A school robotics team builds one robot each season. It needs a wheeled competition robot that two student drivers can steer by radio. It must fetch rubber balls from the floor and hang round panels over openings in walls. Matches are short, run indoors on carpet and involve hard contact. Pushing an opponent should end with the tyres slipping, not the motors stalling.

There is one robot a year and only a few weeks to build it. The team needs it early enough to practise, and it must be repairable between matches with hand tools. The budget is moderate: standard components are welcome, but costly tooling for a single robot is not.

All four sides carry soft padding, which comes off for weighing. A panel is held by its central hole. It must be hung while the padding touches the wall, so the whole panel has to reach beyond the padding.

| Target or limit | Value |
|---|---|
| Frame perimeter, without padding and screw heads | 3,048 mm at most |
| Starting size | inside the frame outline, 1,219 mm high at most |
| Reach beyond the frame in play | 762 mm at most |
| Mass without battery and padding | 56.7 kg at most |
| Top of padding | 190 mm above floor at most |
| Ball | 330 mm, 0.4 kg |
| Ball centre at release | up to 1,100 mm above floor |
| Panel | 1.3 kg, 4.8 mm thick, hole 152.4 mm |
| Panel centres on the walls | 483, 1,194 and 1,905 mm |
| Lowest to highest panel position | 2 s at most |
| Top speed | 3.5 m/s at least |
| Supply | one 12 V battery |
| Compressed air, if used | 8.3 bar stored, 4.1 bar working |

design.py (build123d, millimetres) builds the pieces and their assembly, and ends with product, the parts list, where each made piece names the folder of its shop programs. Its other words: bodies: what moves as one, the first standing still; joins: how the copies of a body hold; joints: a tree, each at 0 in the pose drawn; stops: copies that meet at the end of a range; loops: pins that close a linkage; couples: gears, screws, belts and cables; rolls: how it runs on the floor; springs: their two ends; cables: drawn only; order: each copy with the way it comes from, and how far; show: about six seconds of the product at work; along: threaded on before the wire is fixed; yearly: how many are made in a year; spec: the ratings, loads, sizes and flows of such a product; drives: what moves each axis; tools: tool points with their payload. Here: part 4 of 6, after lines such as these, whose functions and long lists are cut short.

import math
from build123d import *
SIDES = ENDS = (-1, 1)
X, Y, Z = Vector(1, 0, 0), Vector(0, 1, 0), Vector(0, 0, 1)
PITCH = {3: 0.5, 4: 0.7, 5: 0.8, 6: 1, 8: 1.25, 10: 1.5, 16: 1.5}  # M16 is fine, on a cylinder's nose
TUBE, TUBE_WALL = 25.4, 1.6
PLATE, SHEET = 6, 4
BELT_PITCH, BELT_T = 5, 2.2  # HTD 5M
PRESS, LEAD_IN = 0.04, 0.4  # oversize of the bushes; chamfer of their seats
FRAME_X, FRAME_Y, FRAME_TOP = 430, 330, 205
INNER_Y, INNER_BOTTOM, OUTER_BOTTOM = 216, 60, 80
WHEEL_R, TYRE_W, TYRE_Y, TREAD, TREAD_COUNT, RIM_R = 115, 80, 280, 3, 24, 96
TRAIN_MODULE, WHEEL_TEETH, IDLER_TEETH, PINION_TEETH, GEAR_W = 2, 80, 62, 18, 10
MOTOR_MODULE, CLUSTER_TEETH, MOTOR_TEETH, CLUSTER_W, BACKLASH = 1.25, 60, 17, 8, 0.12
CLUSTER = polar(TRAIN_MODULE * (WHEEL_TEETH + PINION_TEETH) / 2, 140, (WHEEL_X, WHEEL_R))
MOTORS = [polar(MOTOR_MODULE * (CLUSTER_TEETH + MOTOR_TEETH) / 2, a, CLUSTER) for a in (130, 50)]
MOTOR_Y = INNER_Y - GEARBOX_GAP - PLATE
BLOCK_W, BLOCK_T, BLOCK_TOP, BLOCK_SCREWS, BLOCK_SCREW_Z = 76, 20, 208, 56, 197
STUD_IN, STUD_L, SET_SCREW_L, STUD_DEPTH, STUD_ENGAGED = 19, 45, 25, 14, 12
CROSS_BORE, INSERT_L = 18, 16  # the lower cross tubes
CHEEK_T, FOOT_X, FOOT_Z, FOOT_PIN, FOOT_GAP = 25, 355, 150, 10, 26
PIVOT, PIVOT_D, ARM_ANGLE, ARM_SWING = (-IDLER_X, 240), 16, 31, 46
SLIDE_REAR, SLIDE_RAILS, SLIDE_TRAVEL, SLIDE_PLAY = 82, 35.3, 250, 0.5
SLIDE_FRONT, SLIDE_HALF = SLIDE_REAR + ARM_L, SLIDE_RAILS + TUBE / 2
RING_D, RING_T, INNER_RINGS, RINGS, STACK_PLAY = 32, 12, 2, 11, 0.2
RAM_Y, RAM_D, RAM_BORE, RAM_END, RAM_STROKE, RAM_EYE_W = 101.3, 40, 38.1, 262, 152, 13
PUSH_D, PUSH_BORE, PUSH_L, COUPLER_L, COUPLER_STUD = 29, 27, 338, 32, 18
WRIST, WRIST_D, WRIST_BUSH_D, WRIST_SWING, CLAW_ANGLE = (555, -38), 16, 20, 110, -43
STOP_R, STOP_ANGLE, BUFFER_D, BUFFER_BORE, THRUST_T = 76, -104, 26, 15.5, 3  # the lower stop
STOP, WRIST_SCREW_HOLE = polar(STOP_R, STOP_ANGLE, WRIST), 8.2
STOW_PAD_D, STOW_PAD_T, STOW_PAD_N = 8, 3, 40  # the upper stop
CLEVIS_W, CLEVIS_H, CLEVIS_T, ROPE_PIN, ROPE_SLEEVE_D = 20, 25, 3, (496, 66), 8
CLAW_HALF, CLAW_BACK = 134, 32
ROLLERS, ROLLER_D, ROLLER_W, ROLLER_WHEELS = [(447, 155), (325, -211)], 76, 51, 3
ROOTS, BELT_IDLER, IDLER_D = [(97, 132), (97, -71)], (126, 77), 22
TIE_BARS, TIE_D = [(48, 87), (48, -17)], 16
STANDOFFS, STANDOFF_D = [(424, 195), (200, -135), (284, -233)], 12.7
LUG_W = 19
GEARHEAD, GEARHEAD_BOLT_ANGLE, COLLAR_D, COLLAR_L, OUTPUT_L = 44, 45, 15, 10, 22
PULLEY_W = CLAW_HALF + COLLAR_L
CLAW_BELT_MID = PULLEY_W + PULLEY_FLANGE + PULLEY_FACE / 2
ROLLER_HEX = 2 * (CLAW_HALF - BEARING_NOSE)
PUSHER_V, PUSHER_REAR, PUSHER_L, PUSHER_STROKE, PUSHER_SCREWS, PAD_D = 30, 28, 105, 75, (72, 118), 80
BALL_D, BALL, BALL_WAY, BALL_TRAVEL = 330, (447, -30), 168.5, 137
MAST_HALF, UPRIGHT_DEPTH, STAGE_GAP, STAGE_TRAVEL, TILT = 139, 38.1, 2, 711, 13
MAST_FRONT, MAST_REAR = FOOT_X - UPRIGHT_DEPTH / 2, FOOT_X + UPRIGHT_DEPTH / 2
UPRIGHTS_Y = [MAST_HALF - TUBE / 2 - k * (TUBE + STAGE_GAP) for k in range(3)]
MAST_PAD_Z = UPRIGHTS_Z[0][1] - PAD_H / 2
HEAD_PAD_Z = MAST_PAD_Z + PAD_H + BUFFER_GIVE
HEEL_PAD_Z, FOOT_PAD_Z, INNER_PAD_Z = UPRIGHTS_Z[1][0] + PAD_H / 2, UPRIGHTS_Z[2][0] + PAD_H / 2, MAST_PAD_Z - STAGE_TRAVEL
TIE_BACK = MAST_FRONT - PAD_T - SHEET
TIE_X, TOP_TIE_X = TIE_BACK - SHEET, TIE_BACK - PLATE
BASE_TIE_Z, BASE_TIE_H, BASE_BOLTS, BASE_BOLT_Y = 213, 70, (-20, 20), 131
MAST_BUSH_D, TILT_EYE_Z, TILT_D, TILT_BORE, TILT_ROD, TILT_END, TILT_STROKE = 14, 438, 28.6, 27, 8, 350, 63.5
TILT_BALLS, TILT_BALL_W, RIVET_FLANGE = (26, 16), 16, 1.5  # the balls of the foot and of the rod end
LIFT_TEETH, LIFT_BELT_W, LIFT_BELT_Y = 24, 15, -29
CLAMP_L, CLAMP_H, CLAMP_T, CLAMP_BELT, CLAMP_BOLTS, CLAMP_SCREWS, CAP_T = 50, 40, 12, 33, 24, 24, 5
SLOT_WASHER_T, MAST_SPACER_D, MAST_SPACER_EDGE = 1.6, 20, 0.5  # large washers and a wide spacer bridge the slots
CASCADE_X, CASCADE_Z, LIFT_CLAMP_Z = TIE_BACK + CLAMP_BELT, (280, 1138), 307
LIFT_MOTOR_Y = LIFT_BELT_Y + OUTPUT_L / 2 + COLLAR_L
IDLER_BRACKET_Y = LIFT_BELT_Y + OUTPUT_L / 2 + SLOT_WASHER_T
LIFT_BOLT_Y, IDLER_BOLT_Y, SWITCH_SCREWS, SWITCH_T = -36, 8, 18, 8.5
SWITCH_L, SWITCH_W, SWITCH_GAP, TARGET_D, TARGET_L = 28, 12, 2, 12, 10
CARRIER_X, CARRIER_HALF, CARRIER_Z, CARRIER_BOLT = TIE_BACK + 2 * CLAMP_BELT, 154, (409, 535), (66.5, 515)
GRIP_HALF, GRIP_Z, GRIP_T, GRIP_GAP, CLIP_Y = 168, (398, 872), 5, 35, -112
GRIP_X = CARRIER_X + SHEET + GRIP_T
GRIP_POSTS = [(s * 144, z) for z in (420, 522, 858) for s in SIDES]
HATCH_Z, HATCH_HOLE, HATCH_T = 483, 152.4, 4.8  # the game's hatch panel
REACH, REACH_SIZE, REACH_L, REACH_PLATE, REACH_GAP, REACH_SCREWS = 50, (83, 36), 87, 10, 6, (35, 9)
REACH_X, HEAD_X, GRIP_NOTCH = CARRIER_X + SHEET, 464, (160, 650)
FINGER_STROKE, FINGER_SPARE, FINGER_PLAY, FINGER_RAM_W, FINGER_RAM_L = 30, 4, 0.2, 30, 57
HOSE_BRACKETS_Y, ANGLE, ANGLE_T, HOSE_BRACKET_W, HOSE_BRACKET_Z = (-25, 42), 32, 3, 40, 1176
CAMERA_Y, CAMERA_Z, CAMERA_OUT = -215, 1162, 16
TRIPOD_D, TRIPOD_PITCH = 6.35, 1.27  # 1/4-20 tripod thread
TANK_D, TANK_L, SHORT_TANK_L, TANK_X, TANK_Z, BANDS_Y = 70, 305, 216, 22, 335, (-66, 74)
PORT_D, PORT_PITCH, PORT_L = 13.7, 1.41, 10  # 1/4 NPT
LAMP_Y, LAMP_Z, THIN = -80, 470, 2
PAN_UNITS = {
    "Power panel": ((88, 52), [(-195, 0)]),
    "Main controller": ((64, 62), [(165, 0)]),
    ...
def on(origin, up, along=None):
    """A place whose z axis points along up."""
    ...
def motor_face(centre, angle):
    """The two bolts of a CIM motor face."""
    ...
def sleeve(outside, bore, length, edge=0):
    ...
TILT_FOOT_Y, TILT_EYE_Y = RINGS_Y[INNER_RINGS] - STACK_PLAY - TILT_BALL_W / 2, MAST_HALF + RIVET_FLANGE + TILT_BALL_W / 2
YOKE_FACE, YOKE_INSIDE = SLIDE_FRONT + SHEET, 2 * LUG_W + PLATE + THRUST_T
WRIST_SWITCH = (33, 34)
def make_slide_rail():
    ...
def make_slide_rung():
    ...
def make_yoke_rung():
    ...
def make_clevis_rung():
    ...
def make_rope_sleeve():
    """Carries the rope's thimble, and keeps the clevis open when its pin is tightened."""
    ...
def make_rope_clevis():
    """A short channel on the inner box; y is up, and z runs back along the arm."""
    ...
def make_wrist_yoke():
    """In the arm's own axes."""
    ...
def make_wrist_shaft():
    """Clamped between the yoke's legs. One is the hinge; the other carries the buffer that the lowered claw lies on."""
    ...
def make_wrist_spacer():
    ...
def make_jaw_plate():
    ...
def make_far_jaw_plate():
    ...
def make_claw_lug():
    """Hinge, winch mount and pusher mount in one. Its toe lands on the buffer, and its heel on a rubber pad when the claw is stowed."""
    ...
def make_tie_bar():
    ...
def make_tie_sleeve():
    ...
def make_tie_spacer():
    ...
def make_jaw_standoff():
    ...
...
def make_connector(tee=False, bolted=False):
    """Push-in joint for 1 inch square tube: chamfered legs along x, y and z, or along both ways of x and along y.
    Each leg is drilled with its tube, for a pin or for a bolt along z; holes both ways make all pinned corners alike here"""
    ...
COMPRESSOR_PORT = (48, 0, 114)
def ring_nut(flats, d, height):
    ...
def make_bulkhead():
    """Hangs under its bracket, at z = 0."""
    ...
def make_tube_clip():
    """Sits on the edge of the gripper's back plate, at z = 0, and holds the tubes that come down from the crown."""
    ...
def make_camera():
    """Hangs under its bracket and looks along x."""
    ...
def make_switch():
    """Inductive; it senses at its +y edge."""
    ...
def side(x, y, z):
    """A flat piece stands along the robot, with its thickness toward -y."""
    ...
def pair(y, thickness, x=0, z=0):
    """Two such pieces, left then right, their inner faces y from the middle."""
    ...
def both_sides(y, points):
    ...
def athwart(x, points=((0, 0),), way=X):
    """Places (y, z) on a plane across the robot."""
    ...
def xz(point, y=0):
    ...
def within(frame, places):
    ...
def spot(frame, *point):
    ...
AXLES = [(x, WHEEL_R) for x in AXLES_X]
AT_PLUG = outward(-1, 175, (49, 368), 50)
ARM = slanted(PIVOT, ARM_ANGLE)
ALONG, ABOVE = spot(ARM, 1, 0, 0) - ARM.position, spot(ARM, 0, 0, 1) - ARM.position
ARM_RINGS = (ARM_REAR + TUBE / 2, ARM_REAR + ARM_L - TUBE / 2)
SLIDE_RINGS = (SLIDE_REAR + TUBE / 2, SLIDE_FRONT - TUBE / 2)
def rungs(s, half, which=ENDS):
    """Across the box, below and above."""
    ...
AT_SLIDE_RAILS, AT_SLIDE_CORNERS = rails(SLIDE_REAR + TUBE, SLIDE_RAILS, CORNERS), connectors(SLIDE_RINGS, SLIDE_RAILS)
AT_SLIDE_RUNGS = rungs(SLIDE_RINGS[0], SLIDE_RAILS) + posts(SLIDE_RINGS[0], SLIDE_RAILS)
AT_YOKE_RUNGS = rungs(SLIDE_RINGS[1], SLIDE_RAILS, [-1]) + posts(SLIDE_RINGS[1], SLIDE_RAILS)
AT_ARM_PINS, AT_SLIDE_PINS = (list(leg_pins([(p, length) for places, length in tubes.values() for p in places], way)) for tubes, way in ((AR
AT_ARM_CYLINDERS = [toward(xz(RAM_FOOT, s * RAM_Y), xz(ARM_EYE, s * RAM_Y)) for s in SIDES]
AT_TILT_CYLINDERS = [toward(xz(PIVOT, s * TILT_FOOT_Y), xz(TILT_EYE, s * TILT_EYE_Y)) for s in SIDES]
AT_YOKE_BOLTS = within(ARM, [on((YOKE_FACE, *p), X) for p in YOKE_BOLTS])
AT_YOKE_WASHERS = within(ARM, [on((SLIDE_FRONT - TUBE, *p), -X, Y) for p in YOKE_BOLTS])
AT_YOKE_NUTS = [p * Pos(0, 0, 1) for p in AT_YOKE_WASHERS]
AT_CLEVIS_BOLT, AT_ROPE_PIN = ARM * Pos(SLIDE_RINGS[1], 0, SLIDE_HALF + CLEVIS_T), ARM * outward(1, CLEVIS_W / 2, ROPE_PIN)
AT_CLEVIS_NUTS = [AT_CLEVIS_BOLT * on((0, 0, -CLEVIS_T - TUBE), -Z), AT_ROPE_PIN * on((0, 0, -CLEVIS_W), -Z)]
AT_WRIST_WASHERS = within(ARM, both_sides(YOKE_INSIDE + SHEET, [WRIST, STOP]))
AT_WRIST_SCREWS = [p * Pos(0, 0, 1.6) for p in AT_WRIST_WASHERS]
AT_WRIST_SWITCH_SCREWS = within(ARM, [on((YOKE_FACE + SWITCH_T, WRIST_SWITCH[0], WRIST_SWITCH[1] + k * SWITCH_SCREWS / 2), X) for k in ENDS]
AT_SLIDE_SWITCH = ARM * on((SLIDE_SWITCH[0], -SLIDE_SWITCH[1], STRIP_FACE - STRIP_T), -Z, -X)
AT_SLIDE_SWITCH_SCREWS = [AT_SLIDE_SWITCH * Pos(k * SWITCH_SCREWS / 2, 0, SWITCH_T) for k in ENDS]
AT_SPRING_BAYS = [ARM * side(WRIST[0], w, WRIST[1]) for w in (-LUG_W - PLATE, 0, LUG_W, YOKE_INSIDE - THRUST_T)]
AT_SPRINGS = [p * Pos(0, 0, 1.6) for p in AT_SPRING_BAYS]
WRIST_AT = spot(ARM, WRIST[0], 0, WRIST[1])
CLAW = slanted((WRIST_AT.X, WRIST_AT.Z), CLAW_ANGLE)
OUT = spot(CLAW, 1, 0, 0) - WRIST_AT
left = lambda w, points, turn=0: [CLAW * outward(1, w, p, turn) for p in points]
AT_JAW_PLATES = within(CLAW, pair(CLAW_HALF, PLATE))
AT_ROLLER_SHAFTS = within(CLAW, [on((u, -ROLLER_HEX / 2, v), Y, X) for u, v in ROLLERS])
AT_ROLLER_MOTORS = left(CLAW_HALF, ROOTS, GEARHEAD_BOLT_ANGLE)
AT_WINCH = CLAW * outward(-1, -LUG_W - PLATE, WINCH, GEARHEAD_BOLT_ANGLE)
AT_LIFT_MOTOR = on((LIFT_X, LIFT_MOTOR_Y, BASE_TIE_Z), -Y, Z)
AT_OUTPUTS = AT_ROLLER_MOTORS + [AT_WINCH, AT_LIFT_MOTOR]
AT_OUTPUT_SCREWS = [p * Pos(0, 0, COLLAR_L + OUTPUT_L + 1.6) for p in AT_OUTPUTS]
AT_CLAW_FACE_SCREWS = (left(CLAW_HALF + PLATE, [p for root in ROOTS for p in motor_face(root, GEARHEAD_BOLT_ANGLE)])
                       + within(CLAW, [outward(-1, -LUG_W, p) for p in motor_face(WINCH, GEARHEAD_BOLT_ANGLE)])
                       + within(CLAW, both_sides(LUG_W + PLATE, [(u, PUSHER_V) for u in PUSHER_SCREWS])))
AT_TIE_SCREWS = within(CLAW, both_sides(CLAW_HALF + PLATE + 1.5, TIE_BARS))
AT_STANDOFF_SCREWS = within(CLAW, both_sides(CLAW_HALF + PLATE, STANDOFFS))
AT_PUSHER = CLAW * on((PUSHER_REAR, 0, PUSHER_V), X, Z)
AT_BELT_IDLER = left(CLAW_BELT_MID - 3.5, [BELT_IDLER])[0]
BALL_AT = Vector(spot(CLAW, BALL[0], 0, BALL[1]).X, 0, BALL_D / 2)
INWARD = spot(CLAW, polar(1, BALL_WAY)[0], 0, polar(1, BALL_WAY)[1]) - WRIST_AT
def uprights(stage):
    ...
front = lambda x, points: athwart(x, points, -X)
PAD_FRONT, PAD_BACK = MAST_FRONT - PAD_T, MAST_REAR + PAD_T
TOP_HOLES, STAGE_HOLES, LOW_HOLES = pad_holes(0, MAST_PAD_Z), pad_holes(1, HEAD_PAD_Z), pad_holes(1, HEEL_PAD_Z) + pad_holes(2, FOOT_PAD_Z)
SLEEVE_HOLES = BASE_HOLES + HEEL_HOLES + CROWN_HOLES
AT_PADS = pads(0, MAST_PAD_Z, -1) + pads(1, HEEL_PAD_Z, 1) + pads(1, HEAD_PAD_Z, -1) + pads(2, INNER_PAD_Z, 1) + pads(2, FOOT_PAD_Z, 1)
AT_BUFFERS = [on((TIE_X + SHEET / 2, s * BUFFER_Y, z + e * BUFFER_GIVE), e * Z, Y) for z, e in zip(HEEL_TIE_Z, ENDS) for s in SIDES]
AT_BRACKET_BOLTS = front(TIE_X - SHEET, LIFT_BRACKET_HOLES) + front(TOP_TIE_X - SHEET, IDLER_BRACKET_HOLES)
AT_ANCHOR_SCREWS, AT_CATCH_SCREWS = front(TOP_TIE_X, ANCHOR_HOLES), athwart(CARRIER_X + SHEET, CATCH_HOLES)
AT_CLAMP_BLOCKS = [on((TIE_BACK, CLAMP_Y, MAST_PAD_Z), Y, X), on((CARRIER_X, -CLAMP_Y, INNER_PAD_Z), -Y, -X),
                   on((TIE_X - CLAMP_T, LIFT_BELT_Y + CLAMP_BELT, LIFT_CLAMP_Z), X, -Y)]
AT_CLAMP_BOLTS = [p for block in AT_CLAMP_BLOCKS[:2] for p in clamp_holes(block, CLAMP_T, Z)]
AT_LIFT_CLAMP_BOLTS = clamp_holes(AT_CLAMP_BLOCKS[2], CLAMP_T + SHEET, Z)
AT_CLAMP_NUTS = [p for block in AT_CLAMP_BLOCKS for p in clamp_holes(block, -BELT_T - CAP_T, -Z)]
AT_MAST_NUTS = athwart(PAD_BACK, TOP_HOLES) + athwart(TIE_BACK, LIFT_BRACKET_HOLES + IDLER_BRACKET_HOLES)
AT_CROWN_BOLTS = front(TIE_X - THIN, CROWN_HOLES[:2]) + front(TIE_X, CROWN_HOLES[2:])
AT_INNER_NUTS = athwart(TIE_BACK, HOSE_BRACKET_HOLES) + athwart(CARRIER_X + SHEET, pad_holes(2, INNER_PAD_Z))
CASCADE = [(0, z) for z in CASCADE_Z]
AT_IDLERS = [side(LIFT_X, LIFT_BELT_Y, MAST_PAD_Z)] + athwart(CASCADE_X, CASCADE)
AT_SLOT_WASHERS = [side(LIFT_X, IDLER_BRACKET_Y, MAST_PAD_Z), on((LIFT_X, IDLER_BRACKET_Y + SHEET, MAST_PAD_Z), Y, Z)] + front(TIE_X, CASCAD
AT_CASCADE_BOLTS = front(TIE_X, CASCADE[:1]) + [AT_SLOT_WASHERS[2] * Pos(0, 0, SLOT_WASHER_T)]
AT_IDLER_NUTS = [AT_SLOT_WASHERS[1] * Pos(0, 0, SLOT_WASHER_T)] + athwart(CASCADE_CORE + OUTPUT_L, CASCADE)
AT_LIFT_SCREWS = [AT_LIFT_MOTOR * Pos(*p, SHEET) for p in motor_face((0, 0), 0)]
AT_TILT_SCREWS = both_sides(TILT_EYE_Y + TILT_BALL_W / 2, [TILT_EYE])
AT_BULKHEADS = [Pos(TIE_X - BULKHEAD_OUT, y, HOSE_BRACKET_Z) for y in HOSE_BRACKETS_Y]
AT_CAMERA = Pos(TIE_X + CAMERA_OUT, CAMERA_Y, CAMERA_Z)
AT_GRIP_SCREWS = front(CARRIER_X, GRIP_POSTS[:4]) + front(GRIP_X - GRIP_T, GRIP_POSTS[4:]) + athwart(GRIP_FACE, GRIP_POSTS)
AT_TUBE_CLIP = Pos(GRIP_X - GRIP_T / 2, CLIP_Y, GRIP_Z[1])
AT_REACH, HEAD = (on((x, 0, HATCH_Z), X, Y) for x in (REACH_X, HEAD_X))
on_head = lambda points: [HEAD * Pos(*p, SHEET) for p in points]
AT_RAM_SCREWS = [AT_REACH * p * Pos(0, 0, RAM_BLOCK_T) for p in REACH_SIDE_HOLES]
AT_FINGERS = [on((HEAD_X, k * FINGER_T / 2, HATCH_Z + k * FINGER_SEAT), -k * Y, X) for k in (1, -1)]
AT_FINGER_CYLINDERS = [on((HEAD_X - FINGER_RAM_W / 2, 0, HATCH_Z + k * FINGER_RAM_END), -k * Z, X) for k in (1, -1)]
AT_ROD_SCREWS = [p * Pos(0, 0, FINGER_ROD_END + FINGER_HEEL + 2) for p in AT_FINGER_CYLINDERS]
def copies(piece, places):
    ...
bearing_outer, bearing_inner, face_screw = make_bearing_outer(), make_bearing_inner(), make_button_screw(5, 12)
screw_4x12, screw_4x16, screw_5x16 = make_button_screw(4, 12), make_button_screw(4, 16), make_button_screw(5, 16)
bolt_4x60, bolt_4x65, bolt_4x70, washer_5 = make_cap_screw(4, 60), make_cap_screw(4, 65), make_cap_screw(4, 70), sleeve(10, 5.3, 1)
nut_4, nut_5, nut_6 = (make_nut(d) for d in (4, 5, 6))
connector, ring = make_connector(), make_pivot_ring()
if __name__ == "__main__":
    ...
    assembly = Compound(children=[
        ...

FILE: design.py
        *copies(connector, AT_SLIDE_CORNERS[:4]),  # Slide corner
        *copies(make_connector(bolted=True), AT_SLIDE_CORNERS[4:]),  # Yoke corner
        *copies(make_slide_rail(), AT_SLIDE_RAILS),  # Slide rail
        *copies(make_slide_rung(), AT_SLIDE_RUNGS),  # Slide rung
        *copies(make_yoke_rung(), AT_YOKE_RUNGS),  # Yoke rung
        *copies(make_clevis_rung(), rungs(SLIDE_RINGS[1], SLIDE_RAILS, [1])),  # Clevis rung
        *copies(make_leg_pin(), AT_SLIDE_PINS),  # Slide pin
        ARM * make_wrist_yoke(),  # Wrist yoke-1
        *copies(make_button_screw(5, 40), AT_YOKE_BOLTS),  # Yoke bolt
        *copies(washer_5, AT_YOKE_WASHERS),  # Yoke washer
        *copies(nut_5, AT_YOKE_NUTS),  # Yoke nut
        ARM * on((SLIDE_FRONT, 0, SLIDE_HALF), -X, -Y) * make_rope_clevis(),  # Rope clevis-1
        AT_CLEVIS_BOLT * make_button_screw(5, 35),  # Clevis bolt-1
        AT_ROPE_PIN * make_button_screw(5, 30),  # Rope pin-1
        AT_ROPE_PIN * Pos(0, 0, CLEVIS_T - CLEVIS_W) * make_rope_sleeve(),  # Rope sleeve-1
        *copies(nut_5, AT_CLEVIS_NUTS),  # Clevis nut
        *copies(make_stow_pad(), within(ARM, [on((YOKE_FACE, s * (LUG_W + PLATE / 2), STOW_PAD_N), -X) for s in SIDES])),  # Stow pad
        *copies(make_wrist_shaft(), [ARM * side(s, YOKE_INSIDE, n) for s, n in (WRIST, STOP)]),  # Wrist shaft
        ARM * side(STOP[0], YOKE_INSIDE - 0.5, STOP[1]) * sleeve(BUFFER_D, BUFFER_BORE, 2 * YOKE_INSIDE - 1),  # Wrist buffer-1
        *copies(make_wrist_spacer(), [p * Pos(0, 0, STACK_PLAY) for p in AT_SPRING_BAYS]),  # Wrist spacer
        *copies(sleeve(30, 17, THRUST_T), within(ARM, both_sides(YOKE_INSIDE - THRUST_T, [WRIST]))),  # Thrust washer
        *copies(sleeve(16, 8.4, 1.6), AT_WRIST_WASHERS),  # Wrist washer
        *copies(make_button_screw(8, 20), AT_WRIST_SCREWS),  # Wrist screw
        *copies(make_wrist_spring(), AT_SPRINGS),  # Wrist spring
        *copies(make_switch(), [ARM * on((YOKE_FACE, *WRIST_SWITCH), X, Z), on((TIE_X, SWITCH_Y, SWITCH_Z), -X, Z), AT_SLIDE_SWITCH]),  # Limit switch
        *copies(make_button_screw(3, 12), AT_WRIST_SWITCH_SCREWS + front(TIE_X - SWITCH_T, SWITCH_HOLES) + AT_SLIDE_SWITCH_SCREWS),  # Switch screw

        AT_JAW_PLATES[1] * make_jaw_plate(),  # Jaw plate-1
        AT_JAW_PLATES[0] * make_far_jaw_plate(),  # Far jaw plate-1
        *copies(make_claw_lug(), within(CLAW, pair(LUG_W, PLATE))),  # Claw lug
        *copies(sleeve(WRIST_BUSH_D + PRESS, WRIST_D + 0.07, PLATE), within(CLAW, pair(LUG_W, PLATE))),  # Wrist bush
        *copies(make_tie_bar(), within(CLAW, [side(u, CLAW_HALF, v) for u, v in TIE_BARS])),  # Tie bar
        *copies(make_tie_sleeve(), within(CLAW, both_sides(LUG_W + PLATE, TIE_BARS))),  # Tie sleeve
        CLAW * side(TIE_BARS[1][0], LUG_W, TIE_BARS[1][1]) * make_tie_spacer(),  # Tie spacer-1
        *copies(sleeve(28, 6.4, 1.5), within(CLAW, both_sides(CLAW_HALF + PLATE, TIE_BARS))),  # Tie washer
        *copies(make_button_screw(6, 20), AT_TIE_SCREWS),  # Tie screw
        *copies(make_jaw_standoff(), within(CLAW, [side(u, CLAW_HALF, v) for u, v in STANDOFFS])),  # Jaw standoff
        *copies(screw_5x16, AT_STANDOFF_SCREWS),  # Standoff screw
        *copies(make_roller_motor(), AT_ROLLER_MOTORS),  # Roller motor
        *copies(make_gearbox_output(), AT_ROLLER_MOTORS),  # Roller output
        AT_WINCH * make_winch_motor(),  # Winch motor-1
        AT_WINCH * make_gearbox_output(),  # Winch output-1
        AT_WINCH * Pos(0, 0, COLLAR_L) * make_spool(),  # Spool-1
        *copies(face_screw, AT_CLAW_FACE_SCREWS),  # Claw face screw
        *copies(make_root_pulley(), [p * Pos(0, 0, COLLAR_L) for p in AT_ROLLER_MOTORS]),  # Root pulley
        *copies(sleeve(18, 6.4, 1.6), [p * Pos(0, 0, COLLAR_L + OUTPUT_L) for p in AT_OUTPUTS]),  # Output washer
        *copies(make_button_screw(6, 12), AT_OUTPUT_SCREWS),  # Output screw
        *copies(make_roller_shaft(), AT_ROLLER_SHAFTS),  # Roller shaft
        *copies(make_roller_wheel(), [p * Pos(0, 0, ROLLER_HEX / 2 + (k - ROLLER_WHEELS / 2) * ROLLER_W) for p in AT_ROLLER_SHAFTS for k in range(ROLLER_WHEELS)]),  # Roller wheel
        *copies(make_roller_sleeve(), within(CLAW, both_sides(ROLLER_WHEELS * ROLLER_W / 2, ROLLERS))),  # Roller sleeve
        *copies(make_tip_pulley(), left(PULLEY_W, ROLLERS)),  # Tip pulley
        CLAW * side(0, CLAW_BELT_MID, 0) * make_upper_belt(),  # Upper belt-1
        CLAW * side(0, CLAW_BELT_MID, 0) * make_lower_belt(),  # Lower belt-1
        *copies(make_idler_spacer(), left(CLAW_HALF + PLATE, [BELT_IDLER])),  # Idler spacer
        AT_BELT_IDLER * sleeve(12.5, 8, 7),  # Idler inner ring-1
        AT_BELT_IDLER * sleeve(IDLER_D, 12.6, 7, 0.3),  # Idler outer ring-1
        AT_BELT_IDLER * Pos(0, 0, 7) * make_cap_screw(8, 30),  # Idler screw-1
        *copies(make_nut(8), left(-CLAW_HALF, [BELT_IDLER])),  # Idler nut
        AT_PUSHER * make_pusher_cylinder(),  # Pusher cylinder-1
        AT_PUSHER * make_pusher_piston(),  # Pusher piston-1
        AT_PUSHER * Pos(0, 0, PUSHER_L + 4) * make_pusher_pad(),  # Pusher pad-1
        AT_PUSHER * Pos(0, 0, PUSHER_L + 4 + PLATE) * make_countersunk_screw(5, 16, 11.2),  # Pad screw-1
        Pos(BALL_AT) * make_ball(),  # Ball-1

        *copies(make_mast_upright(), uprights(0)),  # Mast upright
        *copies(sleeve(MAST_BUSH_D + PRESS, FOOT_PIN + 0.07, TUBE), both_sides(MAST_HALF - TUBE, [(FOOT_X, FOOT_Z)])),  # Mast bush
        *copies(make_rivet_nut(), both_sides(MAST_HALF, [TILT_EYE])),  # Rivet nut
        *copies(make_cap_screw(6, 11, TILT_BALL_W, 8), AT_TILT_SCREWS),  # Tilt screw
        *copies(make_slide_pad(), AT_PADS),  # Slide pad
        *copies(make_tie_packer(), athwart(TIE_BACK, across(MAST_PAD_Z, UPRIGHTS_Y[0]) + across(HEAD_PAD_Z, UPRIGHTS_Y[1]))),  # Tie packer
        *copies(make_top_tie(), athwart(TOP_TIE_X)),  # Top tie
        *copies(make_base_tie(), athwart(TIE_X)),  # Base tie
        *copies(bolt_4x70, front(TOP_TIE_X, TOP_HOLES)),  # Top bolt
        *copies(bolt_4x60, front(TIE_X, BASE_HOLES)),  # Base bolt
        *copies(make_mast_crush_sleeve(), front(MAST_FRONT, SLEEVE_HOLES)),  # Mast crush sleeve
        *copies(sleeve(12, 4.3, 1), athwart(MAST_REAR, SLEEVE_HOLES)),  # Sleeve washer
        *copies(nut_4, athwart(MAST_REAR + 1, SLEEVE_HOLES)),  # Sleeve nut
        on((TIE_X, LIFT_MOTOR_Y, BASE_TIE_Z), -Z, X) * make_lift_bracket(),  # Lift bracket-1
        Pos(TOP_TIE_X, IDLER_BRACKET_Y, MAST_PAD_Z) * make_idler_bracket(),  # Idler bracket-1
        *copies(screw_4x16, AT_BRACKET_BOLTS),  # Bracket bolt
        *copies(nut_4, AT_MAST_NUTS),  # Mast nut
        AT_LIFT_MOTOR * make_lift_motor(),  # Lift motor-1
        AT_LIFT_MOTOR * make_gearbox_output(),  # Lift output-1
        *copies(face_screw, AT_LIFT_SCREWS),  # Lift screw
        AT_LIFT_MOTOR * Pos(0, 0, COLLAR_L + OUTPUT_L / 2) * make_lift_pulley(),  # Lift pulley-1
        *copies(make_idler_pulley(), AT_IDLERS),  # Idler pulley
        *copies(make_idler_core(), AT_IDLERS),  # Idler core
        AT_IDLERS[0] * Pos(0, 0, OUTPUT_L / 2) * make_button_screw(6, 40),  # Lift idler bolt-1
        *copies(make_button_screw(6, 60), AT_CASCADE_BOLTS),  # Cascade bolt
        *copies(sleeve(18, 6.4, SLOT_WASHER_T), AT_SLOT_WASHERS),  # Slot washer
        *copies(nut_6, AT_IDLER_NUTS),  # Pulley nut
        side(0, LIFT_BELT_Y, 0) * make_lift_belt(),  # Lift belt-1
        *copies(make_cascade_belt(), athwart(CASCADE_X)),  # Cascade belt
        *copies(make_clamp_block(), AT_CLAMP_BLOCKS),  # Clamp block
        *copies(make_clamp_plate(), [p * Pos(CLAMP_BELT, 0, -BELT_T - CAP_T) for p in AT_CLAMP_BLOCKS]),  # Clamp plate
        *copies(make_button_screw(4, 25), AT_CLAMP_BOLTS),  # Clamp bolt
        *copies(make_button_screw(4, 30), AT_LIFT_CLAMP_BOLTS),  # Lift clamp bolt
        *copies(nut_4, AT_CLAMP_NUTS),  # Clamp nut
        *copies(screw_4x12, AT_ANCHOR_SCREWS + AT_CATCH_SCREWS),  # Block screw

        *copies(make_stage_upright(), uprights(1)),  # Stage upright
        *copies(make_heel_tie(), athwart(TIE_X)),  # Heel tie
        *copies(make_lift_buffer(), AT_BUFFERS),  # Lift buffer
        *copies(bolt_4x60, front(TIE_X, HEEL_HOLES[1:])),  # Heel bolt
        *copies(make_switch_target(), front(TIE_X, HEEL_HOLES[:1])),  # Switch target
        *copies(bolt_4x70, front(TIE_X - TARGET_L, HEEL_HOLES[:1])),  # Target bolt
        *copies(make_head_tie(), athwart(TIE_X)),  # Head tie
        *copies(bolt_4x65, front(TIE_X, STAGE_HOLES)),  # Stage bolt
        *copies(nut_4, athwart(PAD_BACK, STAGE_HOLES)),  # Stage nut
        *copies(make_hex_bolt(4, 60), front(PAD_FRONT, LOW_HOLES)),  # Pad bolt
        *copies(nut_4, athwart(PAD_BACK, LOW_HOLES)),  # Pad nut
        *copies(make_mast_spacer(), athwart(TIE_BACK, CASCADE)),  # Mast spacer

        *copies(make_inner_upright(), uprights(2)),  # Inner upright
        *copies(make_crown_tie(), athwart(TIE_X)),  # Crown tie
        *copies(bolt_4x65, AT_CROWN_BOLTS),  # Crown bolt
        side(TIE_X, 0, CAMERA_Z) * make_camera_bracket(),  # Camera bracket-1
        AT_CAMERA * make_camera(),  # Camera-1
        AT_CAMERA * Pos(0, 0, THIN) * make_button_screw(TRIPOD_D, 9.5),  # Camera screw-1
        *copies(make_hose_bracket(), [on((TIE_X, y, HOSE_BRACKET_Z), Y, -X) for y in HOSE_BRACKETS_Y]),  # Hose bracket
        *copies(screw_4x12, front(TIE_X - ANGLE_T, HOSE_BRACKET_HOLES)),  # Hose bolt
        *copies(make_bulkhead(), AT_BULKHEADS),  # Bulkhead
        *copies(ring_nut(16, 12, 5), [p * Pos(0, 0, ANGLE_T) for p in AT_BULKHEADS]),  # Bulkhead nut
        *copies(make_carrier_packer(), athwart(PAD_BACK, across(INNER_PAD_Z, UPRIGHTS_Y[2]))),  # Carrier packer
        *copies(make_carrier_sleeve(), athwart(MAST_REAR, CARRIER_HOLES)),  # Carrier sleeve
        *copies(make_carrier(), athwart(CARRIER_X)),  # Carrier
        *copies(make_hex_bolt(4, 75), front(PAD_FRONT, pad_holes(2, INNER_PAD_Z))),  # Inner bolt
        *copies(nut_4, AT_INNER_NUTS),  # Inner nut
        *copies(washer_5, front(MAST_FRONT, CARRIER_HOLES)),  # Carrier washer
        *copies(make_hex_bolt(5, 75), front(MAST_FRONT - 1, CARRIER_HOLES)),  # Carrier bolt
        *copies(nut_5, athwart(GRIP_X, CARRIER_HOLES)),  # Carrier nut
        *copies(make_grip_back(), athwart(GRIP_X - GRIP_T)),  # Grip back
        *copies(make_grip_face(), athwart(GRIP_X + GRIP_GAP)),  # Grip face
        *copies(make_grip_standoff(), athwart(GRIP_X, GRIP_POSTS)),  # Grip standoff
        *copies(screw_5x16, AT_GRIP_SCREWS),  # Grip screw
        AT_TUBE_CLIP * make_tube_clip(),  # Tube clip-1
        AT_REACH * make_reach_piston(),  # Reach piston-1
        *copies(face_screw, front(CARRIER_X, REACH_HOLES)),  # Reach screw

        AT_REACH * make_reach_cylinder(),  # Reach cylinder-1
        *copies(make_ram_block(), [on((HEAD_X, s * REACH_SIZE[0] / 2, HATCH_Z), s * Y, X) for s in SIDES]),  # Ram block
        *copies(make_button_screw(5, 20), AT_RAM_SCREWS),  # Ram screw
        HEAD * make_head_plate(),  # Head plate-1
        *copies(screw_4x12, on_head(HEAD_HOLES)),  # Head screw
        *copies(make_sponge_pad(), on_head(SPONGES)),  # Sponge pad
        *copies(make_finger_cylinder(), AT_FINGER_CYLINDERS),  # Finger cylinder
        *copies(screw_4x12, on_head(FINGER_RAM_HOLES)),  # Finger screw
        *copies(make_finger_piston(), AT_FINGER_CYLINDERS),  # Finger piston
        *copies(make_moving_finger(), AT_FINGERS),  # Moving finger
        *copies(make_button_screw(4, 25), AT_ROD_SCREWS),  # Rod screw
    ])


# ================================================================ the product
def n(name, *numbers):
    """Copies by number; a range counts as its numbers."""
    return [f"{name}-{k}" for item in numbers or (1,) for k in (item if isinstance(item, range) else [item])]


def every(name, count):
    return n(name, range(1, count + 1))


def run(first, last):
    return range(first, last + 1)


def ones(*names):
    return [f"{name}-1" for name in names]


def vec(v):
    return [round(c, 4) for c in v]


def thread(d, start, way, depth, male=False, pitch=None):
    return {"male": male, "d": d, "pitch": pitch or PITCH[d], "from": vec(Vector(start)), "to": vec(Vector(start) + way * depth)}


def bought(name, finish, grams, threads=(), **more):
    return {"bought": name, "finish": finish, "grams": grams, **({"threads": list(threads)} if threads else {}), **more}


ALUMINIUM, TUBING, BENDING, HARD, ACETAL = "aluminium 6061-T6", "aluminium 6063-T6", "aluminium 5052-H32", "aluminium 7075-T6", "acetal (POM)"
BLACK, WHITE, GREY, BLUE, RED = "#141414 plastic", "#f1efe6 plastic", "#b9bbb8 plastic", "#1262b8 plastic", "#d5302c plastic"
MADE = {
    (ALUMINIUM, "aluminium"): ["Inner rail", "Outer rail", "End plate", "Cross tube", "Front cross tube", "Rear cross tube", "Cross bar", "Axle sleeve", "Gearbox spacer",
                               "Eye bar", "Arm plate", "Arm lug", "Claw lug", "Tie bar", "Tie sleeve", "Tie spacer", "Jaw standoff", "Roller sleeve", "Idler spacer",
                               "Tie packer", "Top tie", "Base tie", "Heel tie", "Head tie", "Crown tie", "Clamp block", "Mast spacer", "Hose bracket",
                               "Carrier packer", "Carrier", "Grip standoff", "Ram block", "Head plate", "Arm crush sleeve", "Mast crush sleeve", "Carrier sleeve",
                               "Rope sleeve", "Switch target"],
    (ALUMINIUM, "black paint"): ["Motor plate"],
    (TUBING, "aluminium"): ["Lower rail", "Upper rear rail", "Upper front rail", "Arm post", "Arm rung", "Slide rail", "Slide rung", "Yoke rung", "Clevis rung",
                            "Rope clevis", "Mast upright", "Stage upright", "Inner upright"],
    (BENDING, "aluminium"): ["Bumper clip", "Battery stop", "Tank stand", "Lamp bracket", "Pivot bracket", "Wrist yoke", "Lift bracket", "Idler bracket", "Camera bracket"],
    (HARD, "aluminium"): ["Axle", "Wheel gear", "Idler gear", "Cluster gear", "Roller shaft"],
    ("alloy steel 42CrMo4", "steel"): ["Pinion shaft", "Motor pinion"],
    ("steel C45", "steel"): ["Pivot shaft", "Wrist shaft"],
    (ACETAL, WHITE): ["Rail block", "Foot cheek", "Wrist spacer", "Pusher pad"],
    (ACETAL, GREY): ["Guide strip", "Slide pad"],
    (ACETAL, BLACK): ["Moving finger"],
    ("PC", BLACK): ["Jaw plate", "Far jaw plate", "Grip back", "Grip face"],
    ("PC", "clear"): ["Belly pan"],
    ("PA12", WHITE): ["Root pulley", "Tip pulley"],
    ("PETG", WHITE): ["Spool"],
    ("plywood", "plywood"): ["Side board", "End board"],
    ("foam", BLUE): ["Side noodle", "End noodle"],
    ("fabric", "#1262b8 fabric"): ["Side cover", "End cover"],
}
# Screws that go into tapped holes have a nylon locking patch, and nuts have nylon rings.
STANDARD = {
    "ISO7380 M3x12": ["Switch screw"],
    "ISO7380 M4x12": ["Pan screw", "Under screw", "Deck bolt", "Block screw", "Hose bolt", "Head screw", "Finger screw"], "ISO7380 M4x16": ["Bracket bolt", "Stop screw"],
    "ISO7380 M4x25": ["Clamp bolt", "Rod screw"], "ISO7380 M4x30": ["Lift clamp bolt"], "ISO4762 M4x60": ["Base bolt", "Heel bolt"],
    "ISO4762 M4x65": ["Stage bolt", "Crown bolt"], "ISO4762 M4x70": ["Top bolt", "Target bolt"], "ISO4017 M4x60": ["Pad bolt"], "ISO4017 M4x75": ["Inner bolt"],
    "ISO7380 M5x12": ["Motor screw", "Claw face screw", "Lift screw", "Reach screw"], "ISO7380 M5x16": ["Rail screw", "Unit screw", "Standoff screw", "Grip screw"],
    "ISO7380 M5x20": ["Ram screw"], "ISO7380 M5x30": ["Rope pin"], "ISO7380 M5x35": ["Gearbox screw", "Clevis bolt"], "ISO7380 M5x40": ["Yoke bolt"],
    "ISO7380 M5x45": ["Strip bolt", "Lug bolt"], "ISO4762 M5x65": ["Eye bar bolt"], "ISO4017 M5x75": ["Carrier bolt"],
    "ISO7380 M6x12": ["Output screw"], "ISO7380 M6x20": ["Cross screw", "Bracket screw", "Tie screw"],
    "ISO7380 M6x40": ["Lift idler bolt"], "ISO7380 M6x60": ["Cascade bolt"], "ISO7380 M8x20": ["Wrist screw"],
    "ISO4762 M8x30": ["Idler screw"], "ISO4762 M8x20": ["Cylinder screw"], "ISO4017 M10x20": ["Pivot bolt"], "ISO4762 M10x90": ["Foot bolt"], "ISO10642 M5x16": ["Pad screw"],
    "ISO4026 M4x4": ["Pinion screw"], "ISO4026 M6x25": ["Set screw"], "ISO4026 M6x45": ["Bumper stud", "Cheek stud"], "WOOD 4x16": ["Clip screw"],
    "ISO7089 M5": ["Yoke washer", "Carrier washer"], "ISO7089 M8": ["Wrist washer"], "ISO7089 M10": ["Pivot washer"], "ISO7089 M16": ["Thrust washer"],
    "ISO10511 M4": ["Deck nut", "Mast nut", "Sleeve nut", "Pad nut", "Clamp nut", "Stage nut", "Inner nut"], "ISO7040 M5": ["Strip nut", "Yoke nut", "Clevis nut", "Carrier nut"],
    "ISO7040 M6": ["Pulley nut"], "DIN315 M6": ["Stud nut"], "ISO7040 M8": ["Idler nut", "Coupler nut"], "ISO7040 M10": ["Foot nut"],
    "BEARING 608": ["Idler inner ring", "Idler outer ring"],
}
BLACK_SCREWS = ["Rail screw", "Standoff screw", "Claw face screw", "Top bolt", "Stage bolt", "Heel bolt", "Target bolt", "Pad bolt", "Inner bolt", "Crown bolt", "Idler screw"]

FACE_THREADS = [thread(5, (*p, 0), -Z, 10) for p in motor_face((0, 0), 0)]
OUTPUT_THREAD = [thread(6, (0, 0, COLLAR_L + OUTPUT_L), -Z, 14)]
foot_threads = lambda unit: [thread(4, (k * PAN_UNITS[unit][0][0], k * PAN_UNITS[unit][0][1], 0), Z, 10) for k in ENDS]
port_threads = lambda length: [thread(PORT_D, (0, 0, e * length / 2), -e * Z, PORT_L + 2, pitch=PORT_PITCH) for e in ENDS]
BEARING = "flanged ball bearing 9.525 x 28.575 x 8, shielded, extended inner ring"
WHEEL = "beadlock wheel 230 x 80, 1/2 inch hex bore"
DRIVE_MOTOR = "brushless motor 12 V 400 W, 5676 rpm, with encoder"
ROLLER_MOTOR = "775 motor 12 V 350 W on a 7:1 planetary gearbox"
WINCH_MOTOR = "775 motor 12 V 350 W on a 100:1 planetary gearbox with encoder"
LIFT_MOTOR = "brushless motor 12 V 400 W with encoder and spring-applied brake 12 V 5 W 0.3 N m, on a 20:1 planetary gearbox"
ARM_RAM, TILT_RAM = "air cylinder 38 bore x 152 with magnetic piston, rear pivot and rod end", "air cylinder 27 bore x 63.5 on a rear extension, with ball eyes"
SLIDE_RAM, PUSHER_RAM = "air cylinder 27 bore x 250", "compact air cylinder 20 bore x 75, non-rotating"
REACH_RAM, FINGER_RAM = "guided air cylinder 20 bore x 50", "compact air cylinder 16 bore x 30"
IDLER, LAMP, BREAKER = "idler pulley HTD 5M 24 teeth with ball bearings", "amber signal lamp 12 V 1 W", "main breaker 12 V 120 A with stop button"
PLUGS = "mated pair of two-pole battery plugs 120 A"
CELLS = "sealed lead-acid battery 12 V 18 Ah with insulated terminal lugs"
threads_at = lambda d, depth, places: [thread(d, p.position, -p.z_axis.direction, depth) for p in places]
BOUGHT = {
    "Bearing outer ring": bought(BEARING, "steel", 16), "Bearing inner ring": bought(BEARING, "steel", 14),
    "Rim": bought(WHEEL, BLACK, 480), "Tyre": bought(WHEEL, "#5b5a57 rubber", 720, material="rubber"),
    "Drive motor": bought(DRIVE_MOTOR, "black paint", 260, FACE_THREADS), "Drive rotor": bought(DRIVE_MOTOR, "steel", 165),
    "Roller motor": bought(ROLLER_MOTOR, "black paint", 540, FACE_THREADS), "Roller output": bought(ROLLER_MOTOR, "steel", 70, OUTPUT_THREAD),
    "Winch motor": bought(WINCH_MOTOR, "black paint", 660, FACE_THREADS), "Winch output": bought(WINCH_MOTOR, "steel", 70, OUTPUT_THREAD),
    "Lift motor": bought(LIFT_MOTOR, "dark grey paint", 880, FACE_THREADS), "Lift output": bought(LIFT_MOTOR, "steel", 70, OUTPUT_THREAD),
    "Arm cylinder": bought(ARM_RAM, "stainless steel", 420), "Arm piston": bought(ARM_RAM, "stainless steel", 260),
    "Tilt cylinder": bought(TILT_RAM, "stainless steel", 240), "Tilt piston": bought(TILT_RAM, "stainless steel", 120),
    "Tilt foot ball": bought(TILT_RAM, "steel", 30), "Tilt eye ball": bought(TILT_RAM, "steel", 10),
    "Rod coupler": bought("self-aligning rod coupler M8", "zinc steel", 55, [thread(8, (0, 0, 0), -Z, COUPLER_STUD, True), thread(8, (0, 0, COUPLER_L), -Z, 17)]),
    "Slide cylinder": bought(SLIDE_RAM, "stainless steel", 260, [thread(8, (0, 0, 0), Z, 17)]),
    "Slide piston": bought(SLIDE_RAM, "stainless steel", 230, [thread(8, (0, 0, PUSH_SHOULDER), Z, 15, True)]),
    "Pusher cylinder": bought(PUSHER_RAM, "aluminium", 190, threads_at(5, 7, PUSHER_HOLES)),
    "Pusher piston": bought(PUSHER_RAM, "stainless steel", 60, [thread(5, (0, 0, PUSHER_L + 4), -Z, 12)]),
    "Reach cylinder": bought(REACH_RAM, "aluminium", 460, threads_at(5, 9, REACH_SIDE_HOLES)),

    "Reach piston": bought(REACH_RAM, "stainless steel", 260, threads_at(5, REACH_PLATE, REACH_PLATE_HOLES)),
    "Finger cylinder": bought(FINGER_RAM, "aluminium", 85, threads_at(4, 10, FINGER_RAM_THREADS)),
    "Finger piston": bought(FINGER_RAM, "stainless steel", 30, [thread(4, (0, 0, FINGER_ROD_END), -Z, 11)]),
    "Arm corner": bought("push-in corner connector for 1 inch square tube", BLACK, 28, material="PA6"),
    "Slide corner": bought("push-in corner connector for 1 inch square tube, inner box", BLACK, 28, material="PA6"),
    "Yoke corner": bought("push-in corner connector for 1 inch square tube, solid legs", BLACK, 34, material="PA6"),
    "Arm tee": bought("push-in tee connector for 1 inch square tube", BLACK, 28, material="PA6"),
    "Arm pin": bought("spring pin 3.2 x 25.4", "steel", 1, material="spring steel"), "Slide pin": bought("spring pin 3.2 x 25.4, inner box", "steel", 1, material="spring steel"),
    "Cross pin": bought("hardened dowel pin 3 x 18", "steel", 1), "Cable holder": bought("self-adhesive flat cable holder 96 wide", BLACK, 6, material="PA6"),
    "Arm bush": bought("bronze bush 16 x 20 x 12", "bronze", 10), "Wrist bush": bought("bronze bush 16 x 20 x 6", "bronze", 6),
    "Mast bush": bought("bronze bush 10 x 14 x 25.4", "bronze", 15),
    "Eye screw": bought("shoulder screw 10 x 14, M8", "zinc steel", 24, [thread(8, (0, 0, -RAM_EYE_W - 1), -Z, 13, True)]),
    "Tilt screw": bought("shoulder screw 8 x 16, M6", "zinc steel", 13, [thread(6, (0, 0, -TILT_BALL_W), -Z, 11, True)]),
    "Tube insert": bought("knurled tube insert M6 for 18 bore", "aluminium", 10, [thread(6, (0, 0, INSERT_L), -Z, INSERT_L)]),
    "Rivet nut": bought("rivet nut M6", "zinc steel", 4, [thread(6, (0, 0, RIVET_FLANGE), -Z, 14.5)]),
    "Sleeve washer": bought("large washer 4.3 x 12 x 1", "zinc steel", 0.8), "Output washer": bought("large washer 6.4 x 18 x 1.6, plated", "zinc steel", 3),
    "Slot washer": bought("large washer 6.4 x 18 x 1.6, ISO 7093", "zinc steel", 3),
    "Wrist buffer": bought("urethane buffer tube 15.5 x 26, 90 Shore A", "black rubber", 37, material="rubber"),
    "Lift buffer": bought("slotted rubber edge buffer 30 x 20 x 12", "black rubber", 7, material="rubber"),
    "Sponge pad": bought("self-adhesive sponge rubber pad 30 x 10", "black rubber", 2, material="foam"),
    "Stow pad": {"bought": "FOOT 8x3", "finish": "black rubber"}, "Tube clip": bought("edge clip for tubes", RED, 3, material="PA6"),
    "Tie washer": bought("fender washer 6.4 x 28 x 1.5", "zinc steel", 7), "Staple": bought("staple 12 x 10", "zinc steel", 0.2),
    "Wrist spring": bought("music wire torsion spring 2.8 x 42.8, 5 turns", "steel", 37, material="spring steel", flexible=True),
    "Roller wheel": bought("compliant wheel 76 x 51, 1/2 inch hex bore", "black rubber", 115, material="rubber"),
    "Upper belt": bought("toothed belt HTD 5M 9 wide, 860 long", "black rubber", 28, material="rubber"),
    "Lower belt": bought("toothed belt HTD 5M 9 wide, 665 long", "black rubber", 22, material="rubber"),
    "Lift belt": bought("toothed belt HTD 5M 15 wide, 1865 long", "#eee6d2 rubber", 90, material="rubber"),
    "Cascade belt": bought("toothed belt HTD 5M 15 wide, 1835 long", "#eee6d2 rubber", 90, material="rubber"),
    "Clamp plate": bought("toothed clamp plate for HTD 5M belt 15 wide", "aluminium", 16),
    "Lift pulley": bought("pulley HTD 5M 24 teeth, 1/2 inch hex bore", "aluminium", 45), "Idler pulley": bought(IDLER, BLACK, 40), "Idler core": bought(IDLER, "steel", 20),
    "Ball": bought("rubber playground ball 330", "#f95a0c rubber", 400, material="rubber", prop=True),
    "Battery": bought(CELLS, BLACK, 5800), "Plus boot": bought(CELLS, RED, 15), "Minus boot": bought(CELLS, BLACK, 15),
    "Battery strap": bought("hook-and-loop strap 25 wide", "black fabric", 20, material="fabric"), "Battery plug": bought(PLUGS, RED, 45), "Robot plug": bought(PLUGS, RED, 45),
    "Main breaker": bought(BREAKER, BLACK, 130), "Breaker button": bought(BREAKER, RED, 5),
    "Radio": bought("wireless bridge 12 V 8 W", WHITE, 130), "Power injector": bought("passive network power injector 12 V", "#f2701a plastic", 30),
    "Power panel": bought("power distribution panel 12 V, 16 channels with breakers", BLACK, 680, foot_threads("Power panel")),
    "Main controller": bought("robot controller 12 V 5 W with CAN, network and signal ports", "#75787b plastic", 330, foot_threads("Main controller")),
    "Voltage module": bought("voltage regulator module 12 V 2 A", BLACK, 50, foot_threads("Voltage module")),
    "Air module": bought("pneumatic control module 12 V, 16 coils of 0.5 A and compressor", BLACK, 100, foot_threads("Air module")),
    "Motor controller": bought("motor controller 12 V 60 A, CAN", WHITE, 113, foot_threads("Pan controller")),
    "Motor tie": bought("cable tie 5 wide", BLACK, 2, material="PA6", flexible=True),
    "Compressor": bought("air compressor 12 V 120 W, 8.3 bar", "dark grey paint", 1090,
                         foot_threads("Compressor") + [thread(PORT_D, COMPRESSOR_PORT, -Z, PORT_L + 2, pitch=PORT_PITCH)]),
    "Relief valve": bought("relief valve 8.6 bar on a 1/4 NPT tee", "brass", 70, [thread(PORT_D, (0, 0, 0), -Z, PORT_L, True, PORT_PITCH)]),
    "Pressure block": bought("pressure switch with gauge and vent", "brass", 190, foot_threads("Pressure block")),
    "Regulator": bought("air regulator 4.1 bar with gauge", BLACK, 170, foot_threads("Regulator")),
    "Valve manifold": bought("manifold with six detented 5/2 double solenoid valves 12 V 1 W", GREY, 560, foot_threads("Valve manifold")),
    "Tank": bought("polypropylene air tank 70 x 305, 8.6 bar", BLACK, 290, port_threads(TANK_L)),
    "Short tank": bought("polypropylene air tank 70 x 216, 8.6 bar", BLACK, 210, port_threads(SHORT_TANK_L)),
    "Tank fitting": bought("push-in fitting 1/4 NPT for 1/4 inch tube", WHITE, 4, [thread(PORT_D, (0, 0, 0), -Z, PORT_L, True, PORT_PITCH)]),
    "Tank band": bought("worm-drive hose clamp 12 wide", "stainless steel", 35, material="stainless steel 304", flexible=True),
    "Lamp base": bought(LAMP, BLACK, 40, [thread(22, (0, 0, 0), -Z, 14, True, 1)]), "Lamp lens": bought(LAMP, "#f57d12 plastic", 15),
    "Lamp nut": bought("panel nut M22 x 1", BLACK, 3, [thread(22, (0, 0, 0), Z, 6, pitch=1)]),
    "Bulkhead": bought("twin bulkhead elbow for 4 mm tube", BLACK, 15, [thread(12, (0, 0, 0), Z, 13, True, 1)]),
    "Bulkhead nut": bought("panel nut M12 x 1", BLACK, 2, [thread(12, (0, 0, 0), Z, 5, pitch=1)]),
    "Camera": bought("USB camera 5 V 1 W", BLACK, 90, [thread(TRIPOD_D, (0, 0, 0), -Z, 9, pitch=TRIPOD_PITCH)]),
    "Camera screw": bought("button head screw 1/4-20 x 3/8", "zinc steel", 4, [thread(TRIPOD_D, (0, 0, 0), -Z, 9.5, True, TRIPOD_PITCH)]),
    "Limit switch": bought("inductive limit switch 5 V, three-wire, 4 mm on all metals", BLACK, 12),
    "Reed switch": bought("reed switch 5 V for air cylinders", BLACK, 10),
    "Reed tie": bought("cable tie 5 wide, 200 long", BLACK, 1, material="PA6", flexible=True),
}
PIECES = {name: {"folder": name.lower().replace(" ", "_"), "material": material, "finish": finish} for (material, finish), names in MADE.items() for name in names}
PIECES |= {name: {"folder": "pivot_ring", "material": ACETAL, "finish": finish} for name, finish in (("Blue ring", "#24408e plastic"), ("White ring", WHITE))}
PIECES |= {name: {"bought": size, "finish": "blackened steel" if name in BLACK_SCREWS else "zinc steel"} for size, names in STANDARD.items() for name in names} | BOUGHT
PIECES["Rail block"]["threads"] = [thread(6, (0, FRAME_Y - STUD_IN - INNER_Y - PLATE, BLOCK_T), -Z, STUD_DEPTH)]

# ---------------------------------------------------------------- bodies, joints and gearing
BODIES, JOINTS, COUPLES, JOINS, LOOPS, DRIVES = {"frame": ones("Inner rail")}, [], [], [], [], []


def hinge(name, parent, at, members, axis=Y, **more):
    BODIES[name] = members
    JOINTS.append({"name": name, "type": "hinge", "on": parent, "moves": name, "at": vec(at), "axis": vec(axis), **more})


def slide(name, parent, at, axis, span, members, **more):
    BODIES[name] = members
    JOINTS.append({"name": name, "type": "slide", "on": parent, "moves": name, "at": vec(at), "axis": vec(axis), "range": span, **more})


def join(how, firsts, seconds):
    JOINS.extend([a, b, how] for a, b in zip(firsts, seconds * len(firsts) if len(seconds) == 1 else seconds, strict=True))


def meshes(follower, driver, follower_copy, driver_copy, ratio):
    COUPLES.append({"follows": follower, "drive": driver, "ratio": ratio, "between": follower_copy + driver_copy})


def drive(joint, by, rated, peak, speed):
    DRIVES.append({"joint": joint, "by": by, "rated": rated, "peak": peak, "speed": speed})


SHAFT_NAMES = ("front wheel", "front idler", "drive", "rear idler", "rear wheel")
for i, (s, hand) in enumerate(zip(SIDES, ("left", "right"))):
    shafts = [f"{hand} {name}" for name in SHAFT_NAMES]
    gears = [n("Idler gear", 2 * i + k // 2 + 1) if k % 2 else n("Wheel gear", 3 * i + k // 2 + 1) for k in range(5)]
    for k, name in enumerate(shafts):
        axle, rings = n("Axle", 5 * i + k + 1), (5 * i + k + 1, 5 * i + k + 11)
        load = n("Axle sleeve", 2 * i + k // 2 + 1) if k % 2 else n("Rim", 3 * i + k // 2 + 1) + n("Tyre", 3 * i + k // 2 + 1)
        hinge(name, "frame", xz(AXLES[k], s * TYRE_Y), axle + gears[k] + load + n("Bearing inner ring", *rings))
        join("press", n("Bearing inner ring", rings[0]), axle)
        join("press", n("Bearing outer ring", *rings), n("Inner rail", i + 1) + n("Outer rail", i + 1))
    for driver, driven in ((2, 1), (1, 0), (2, 3), (3, 4)):
        meshes(shafts[driven], shafts[driver], gears[driven], gears[driver], -IDLER_TEETH / WHEEL_TEETH if driver % 2 else -WHEEL_TEETH / IDLER_TEETH)
    cluster, pinion, rings = f"{hand} cluster", n("Pinion shaft", i + 1), (2 * i + 21, 2 * i + 22)
    hinge(cluster, "frame", xz(CLUSTER, s * INNER_Y), pinion + n("Cluster gear", i + 1) + n("Cross pin", i + 1) + n("Bearing inner ring", *rings))
    meshes(cluster, shafts[4], pinion, gears[4], -WHEEL_TEETH / PINION_TEETH)
    join("press", n("Bearing inner ring", *rings) + n("Cross pin", i + 1), pinion)
    join("press", n("Bearing outer ring", *rings), n("Motor plate", i + 1) + n("Inner rail", i + 1))
    for k, name in enumerate((f"{hand} front rotor", f"{hand} rear rotor")):
        rotor, gear = n("Drive rotor", 2 * i + k + 1), n("Motor pinion", 2 * i + k + 1)
        hinge(name, "frame", xz(MOTORS[k], s * MOTOR_Y), rotor + gear + n("Pinion screw", 2 * i + k + 1))
        meshes(name, cluster, gear, n("Cluster gear", i + 1), -CLUSTER_TEETH / MOTOR_TEETH)
    # Two motors, 1.0 N m each at 40 A and 2.6 at stall, through 15.7:1 at 87%. The drive names the front one for both
    drive(shafts[2], n("Drive motor", 2 * i + 1) + n("Drive rotor", 2 * i + 1), 27, 70, 2170)

hinge("arm", "frame", xz(PIVOT), every("Arm corner", 8) + every("Arm tee", 2) + every("Lower rail", 2) + every("Upper rear rail", 2) + every("Upper front rail", 2)
      + every("Arm post", 2) + every("Arm rung", 7) + every("Guide strip", 4) + every("Strip bolt", 10) + every("Strip nut", 12) + every("Eye bar bolt", 2)
      + every("Eye screw", 2) + every("Arm lug", 2) + every("Arm bush", 2) + every("Lug bolt", 4) + every("Arm crush sleeve", 16)
      + every("Arm pin", len(AT_ARM_PINS)) + n("Limit switch", 3) + n("Switch screw", 5, 6) + every("Cable holder", 2) + ones("Eye bar", "Arm plate", "Rod coupler", "Coupler nut", "Slide piston"), range=[0, ARM_SWING])
# The controller extends the arm only when it is raised, which keeps the claw within 762 of the frame.
slide("extension", "arm", spot(ARM, ARM_RINGS[1], 0, 0), ALONG, [0, SLIDE_TRAVEL],
      every("Slide corner", 4) + every("Yoke corner", 4) + every("Slide rail", 4) + every("Slide rung", 4) + every("Yoke rung", 3) + every("Slide pin", len(AT_SLIDE_PINS))
      + every("Yoke bolt", 8) + every("Yoke washer", 8) + every("Yoke nut", 8) + every("Clevis nut", 2) + every("Stow pad", 2) + every("Thrust washer", 2)
      + every("Wrist shaft", 2) + every("Wrist spacer", 4) + every("Wrist spring", 4) + every("Wrist washer", 4) + every("Wrist screw", 4) + every("Switch screw", 2)
      + ones("Slide cylinder", "Cylinder screw", "Wrist yoke", "Clevis rung", "Rope clevis", "Clevis bolt", "Rope sleeve", "Rope pin", "Wrist buffer", "Limit switch"))
hinge("wrist", "extension", WRIST_AT, every("Claw lug", 2) + every("Wrist bush", 2) + every("Tie bar", 2) + every("Tie sleeve", 4) + every("Tie washer", 4)
      + every("Tie screw", 4) + every("Jaw standoff", 3) + every("Standoff screw", 6) + every("Roller motor", 2) + every("Claw face screw", 10) + n("Bearing outer ring", run(25, 28))
      + ones("Jaw plate", "Far jaw plate", "Tie spacer", "Winch motor", "Upper belt", "Lower belt", "Idler spacer", "Idler inner ring", "Idler screw", "Idler nut", "Pusher cylinder"),
      range=[0, WRIST_SWING])
hinge("spool", "wrist", AT_WINCH.position, ones("Winch output", "Spool") + n("Output washer", 3) + n("Output screw", 3))
for k, jaw in enumerate(("upper", "lower")):
    roller, shaft, rings = f"{jaw} roller", n("Roller shaft", k + 1), (25 + k, 27 + k)
    hinge(roller, "wrist", spot(CLAW, ROLLERS[k][0], 0, ROLLERS[k][1]), shaft + n("Roller wheel", run(3 * k + 1, 3 * k + 3)) + n("Roller sleeve", k + 1, k + 3)
          + n("Tip pulley", k + 1) + n("Cross pin", k + 3) + n("Bearing inner ring", *rings))
    hinge(f"{jaw} pulley", "wrist", AT_ROLLER_MOTORS[k].position, [f"{name}-{k + 1}" for name in ("Roller output", "Root pulley", "Output washer", "Output screw")])
    COUPLES.append({"follows": f"{jaw} pulley", "drive": roller, "between": n("Root pulley", k + 1) + n("Tip pulley", k + 1), "belt": f"{jaw.title()} belt-1"})
    join("press", n("Bearing inner ring", rings[1]) + n("Cross pin", k + 3), shaft)
    join("press", n("Bearing outer ring", *rings), ones("Far jaw plate", "Jaw plate"))
    # 0.21 N m at 40 A and 0.71 at stall, through 7:1 and 20:32 at 85%
    drive(roller, n("Roller motor", k + 1) + n("Roller output", k + 1), 0.8, 2.6, 25000)
hinge("belt idler", "wrist", AT_BELT_IDLER.position, ones("Idler outer ring"))
slide("pusher", "wrist", AT_PUSHER.position, OUT, [0, PUSHER_STROKE], ones("Pusher piston", "Pusher pad", "Pad screw"))
slide("ball", "wrist", BALL_AT, INWARD, [0, BALL_TRAVEL], ones("Ball"), comes_out=True, holds_by=["Roller wheel-2", "Ball-1"])

sleeved = lambda first, last: [copy for name in ("Mast crush sleeve", "Sleeve washer", "Sleeve nut") for copy in n(name, run(first, last))]
hinge("tilt", "frame", Vector(FOOT_X, 0, FOOT_Z), every("Mast upright", 2) + every("Mast bush", 2) + every("Rivet nut", 2) + every("Tilt screw", 2) + every("Tilt eye ball", 2)
      + every("Slide pad", 4) + every("Tie packer", 2) + every("Top bolt", 6) + every("Base bolt", 4) + every("Bracket bolt", 4) + every("Mast nut", 10) + every("Lift screw", 2)
      + n("Switch screw", 3, 4) + n("Limit switch", 2) + sleeved(1, 4) + every("Clamp bolt", 2) + every("Clamp nut", 2) + every("Block screw", 2) + every("Slot washer", 2)
      + ones("Top tie", "Base tie", "Lift bracket", "Idler bracket", "Lift motor", "Idler core", "Lift idler bolt", "Pulley nut", "Lift belt", "Clamp block", "Clamp plate"),
      range=[-TILT, 0])
slide("lift", "tilt", Vector(FOOT_X, 0, MAST_PAD_Z), Z, [0, STAGE_TRAVEL], every("Stage upright", 2) + n("Slide pad", run(5, 12)) + every("Stage bolt", 6) + every("Stage nut", 6)
      + every("Pad bolt", 6) + every("Pad nut", 6) + every("Heel bolt", 5) + sleeved(5, 10) + n("Tie packer", 3, 4) + every("Lift buffer", 4)
      + every("Mast spacer", 2) + n("Idler core", 2, 3) + every("Cascade bolt", 2) + n("Pulley nut", 2, 3) + n("Clamp block", 3) + n("Clamp plate", 3)
      + every("Lift clamp bolt", 2) + n("Clamp nut", 5, 6) + n("Slot washer", 3) + ones("Heel tie", "Head tie", "Cascade belt", "Switch target", "Target bolt"))
slide("inner stage", "lift", Vector(FOOT_X, 0, HEAD_PAD_Z), Z, [0, STAGE_TRAVEL], every("Inner upright", 2) + n("Slide pad", run(13, 20))
      + n("Pad bolt", run(7, 12)) + n("Pad nut", run(7, 12)) + every("Crown bolt", 4) + sleeved(11, 14)
      + every("Hose bracket", 2) + every("Hose bolt", 4) + every("Bulkhead", 2) + every("Bulkhead nut", 2)
      + every("Carrier packer", 2) + every("Inner bolt", 6) + every("Inner nut", 10) + every("Carrier bolt", 2) + every("Carrier washer", 2)
      + every("Carrier nut", 2) + every("Carrier sleeve", 2) + every("Grip standoff", 6) + every("Grip screw", 12) + every("Reach screw", 4)
      + n("Clamp block", 2) + n("Clamp plate", 2) + n("Clamp bolt", 3, 4) + n("Clamp nut", 3, 4) + n("Block screw", 3, 4)
      + ones("Crown tie", "Camera bracket", "Camera", "Camera screw", "Carrier", "Grip back", "Grip face", "Tube clip", "Reach piston"))
slide("reach", "inner stage", AT_REACH.position, X, [0, REACH], ones("Reach cylinder", "Head plate") + every("Ram block", 2) + every("Ram screw", 4) + every("Head screw", 4)
      + every("Sponge pad", 4) + every("Finger cylinder", 2) + every("Finger screw", 4))
FINGERS = ("finger", "lower finger")
for k, (name, place) in enumerate(zip(FINGERS, AT_FINGER_CYLINDERS), 1):
    slide(name, "reach", place.position, -place.z_axis.direction, [0, FINGER_STROKE], n("Finger piston", k) + n("Moving finger", k) + n("Rod screw", k))
hinge("lift pulley", "tilt", AT_LIFT_MOTOR.position, ones("Lift output", "Lift pulley") + n("Output washer", 4) + n("Output screw", 4))
hinge("lift idler", "tilt", AT_IDLERS[0].position, n("Idler pulley", 1))
hinge("lower cascade idler", "lift", AT_IDLERS[1].position, n("Idler pulley", 2), X)
hinge("upper cascade idler", "lift", AT_IDLERS[2].position, n("Idler pulley", 3), X)
for i, (s, hand) in enumerate(zip(SIDES, ("left", "right"))):
    ram, tilter = AT_ARM_CYLINDERS[i], AT_TILT_CYLINDERS[i]
    hinge(f"{hand} arm cylinder", "frame", ram.position, n("Arm cylinder", i + 1) + ones("Reed switch", "Reed tie") * i, range=[0, 33])
    slide(f"{hand} arm piston", f"{hand} arm cylinder", ram.position, ram.z_axis.direction, [0, RAM_STROKE], n("Arm piston", i + 1))
    hinge(f"{hand} tilt cylinder", "frame", tilter.position, n("Tilt cylinder", i + 1), tilter.z_axis.direction, type="ball",
          range={"tilt": sorted((0, s * 0.8)), "lean": [0, 2.2], "turn": [-2, 2]})
    slide(f"{hand} tilt piston", f"{hand} tilt cylinder", tilter.position, tilter.z_axis.direction, [-TILT_STROKE, 0], n("Tilt piston", i + 1))
    LOOPS += [{"between": [f"{hand} arm piston", "arm"], "at": vec(xz(ARM_EYE, s * RAM_Y)), "axis": vec(Y)},
              {"between": [f"{hand} tilt piston", "tilt"], "type": "ball", "at": vec(xz(TILT_EYE, s * TILT_EYE_Y)), "axis": vec(Y)}]
# The mated plugs have no hinge: they hang on their four stiff leads
hinge("plug", "frame", AT_PLUG.position, ones("Battery plug", "Robot plug"), AT_PLUG.x_axis.direction, slack=True)

LIFT_TURN = 360 / (LIFT_TEETH * BELT_PITCH)
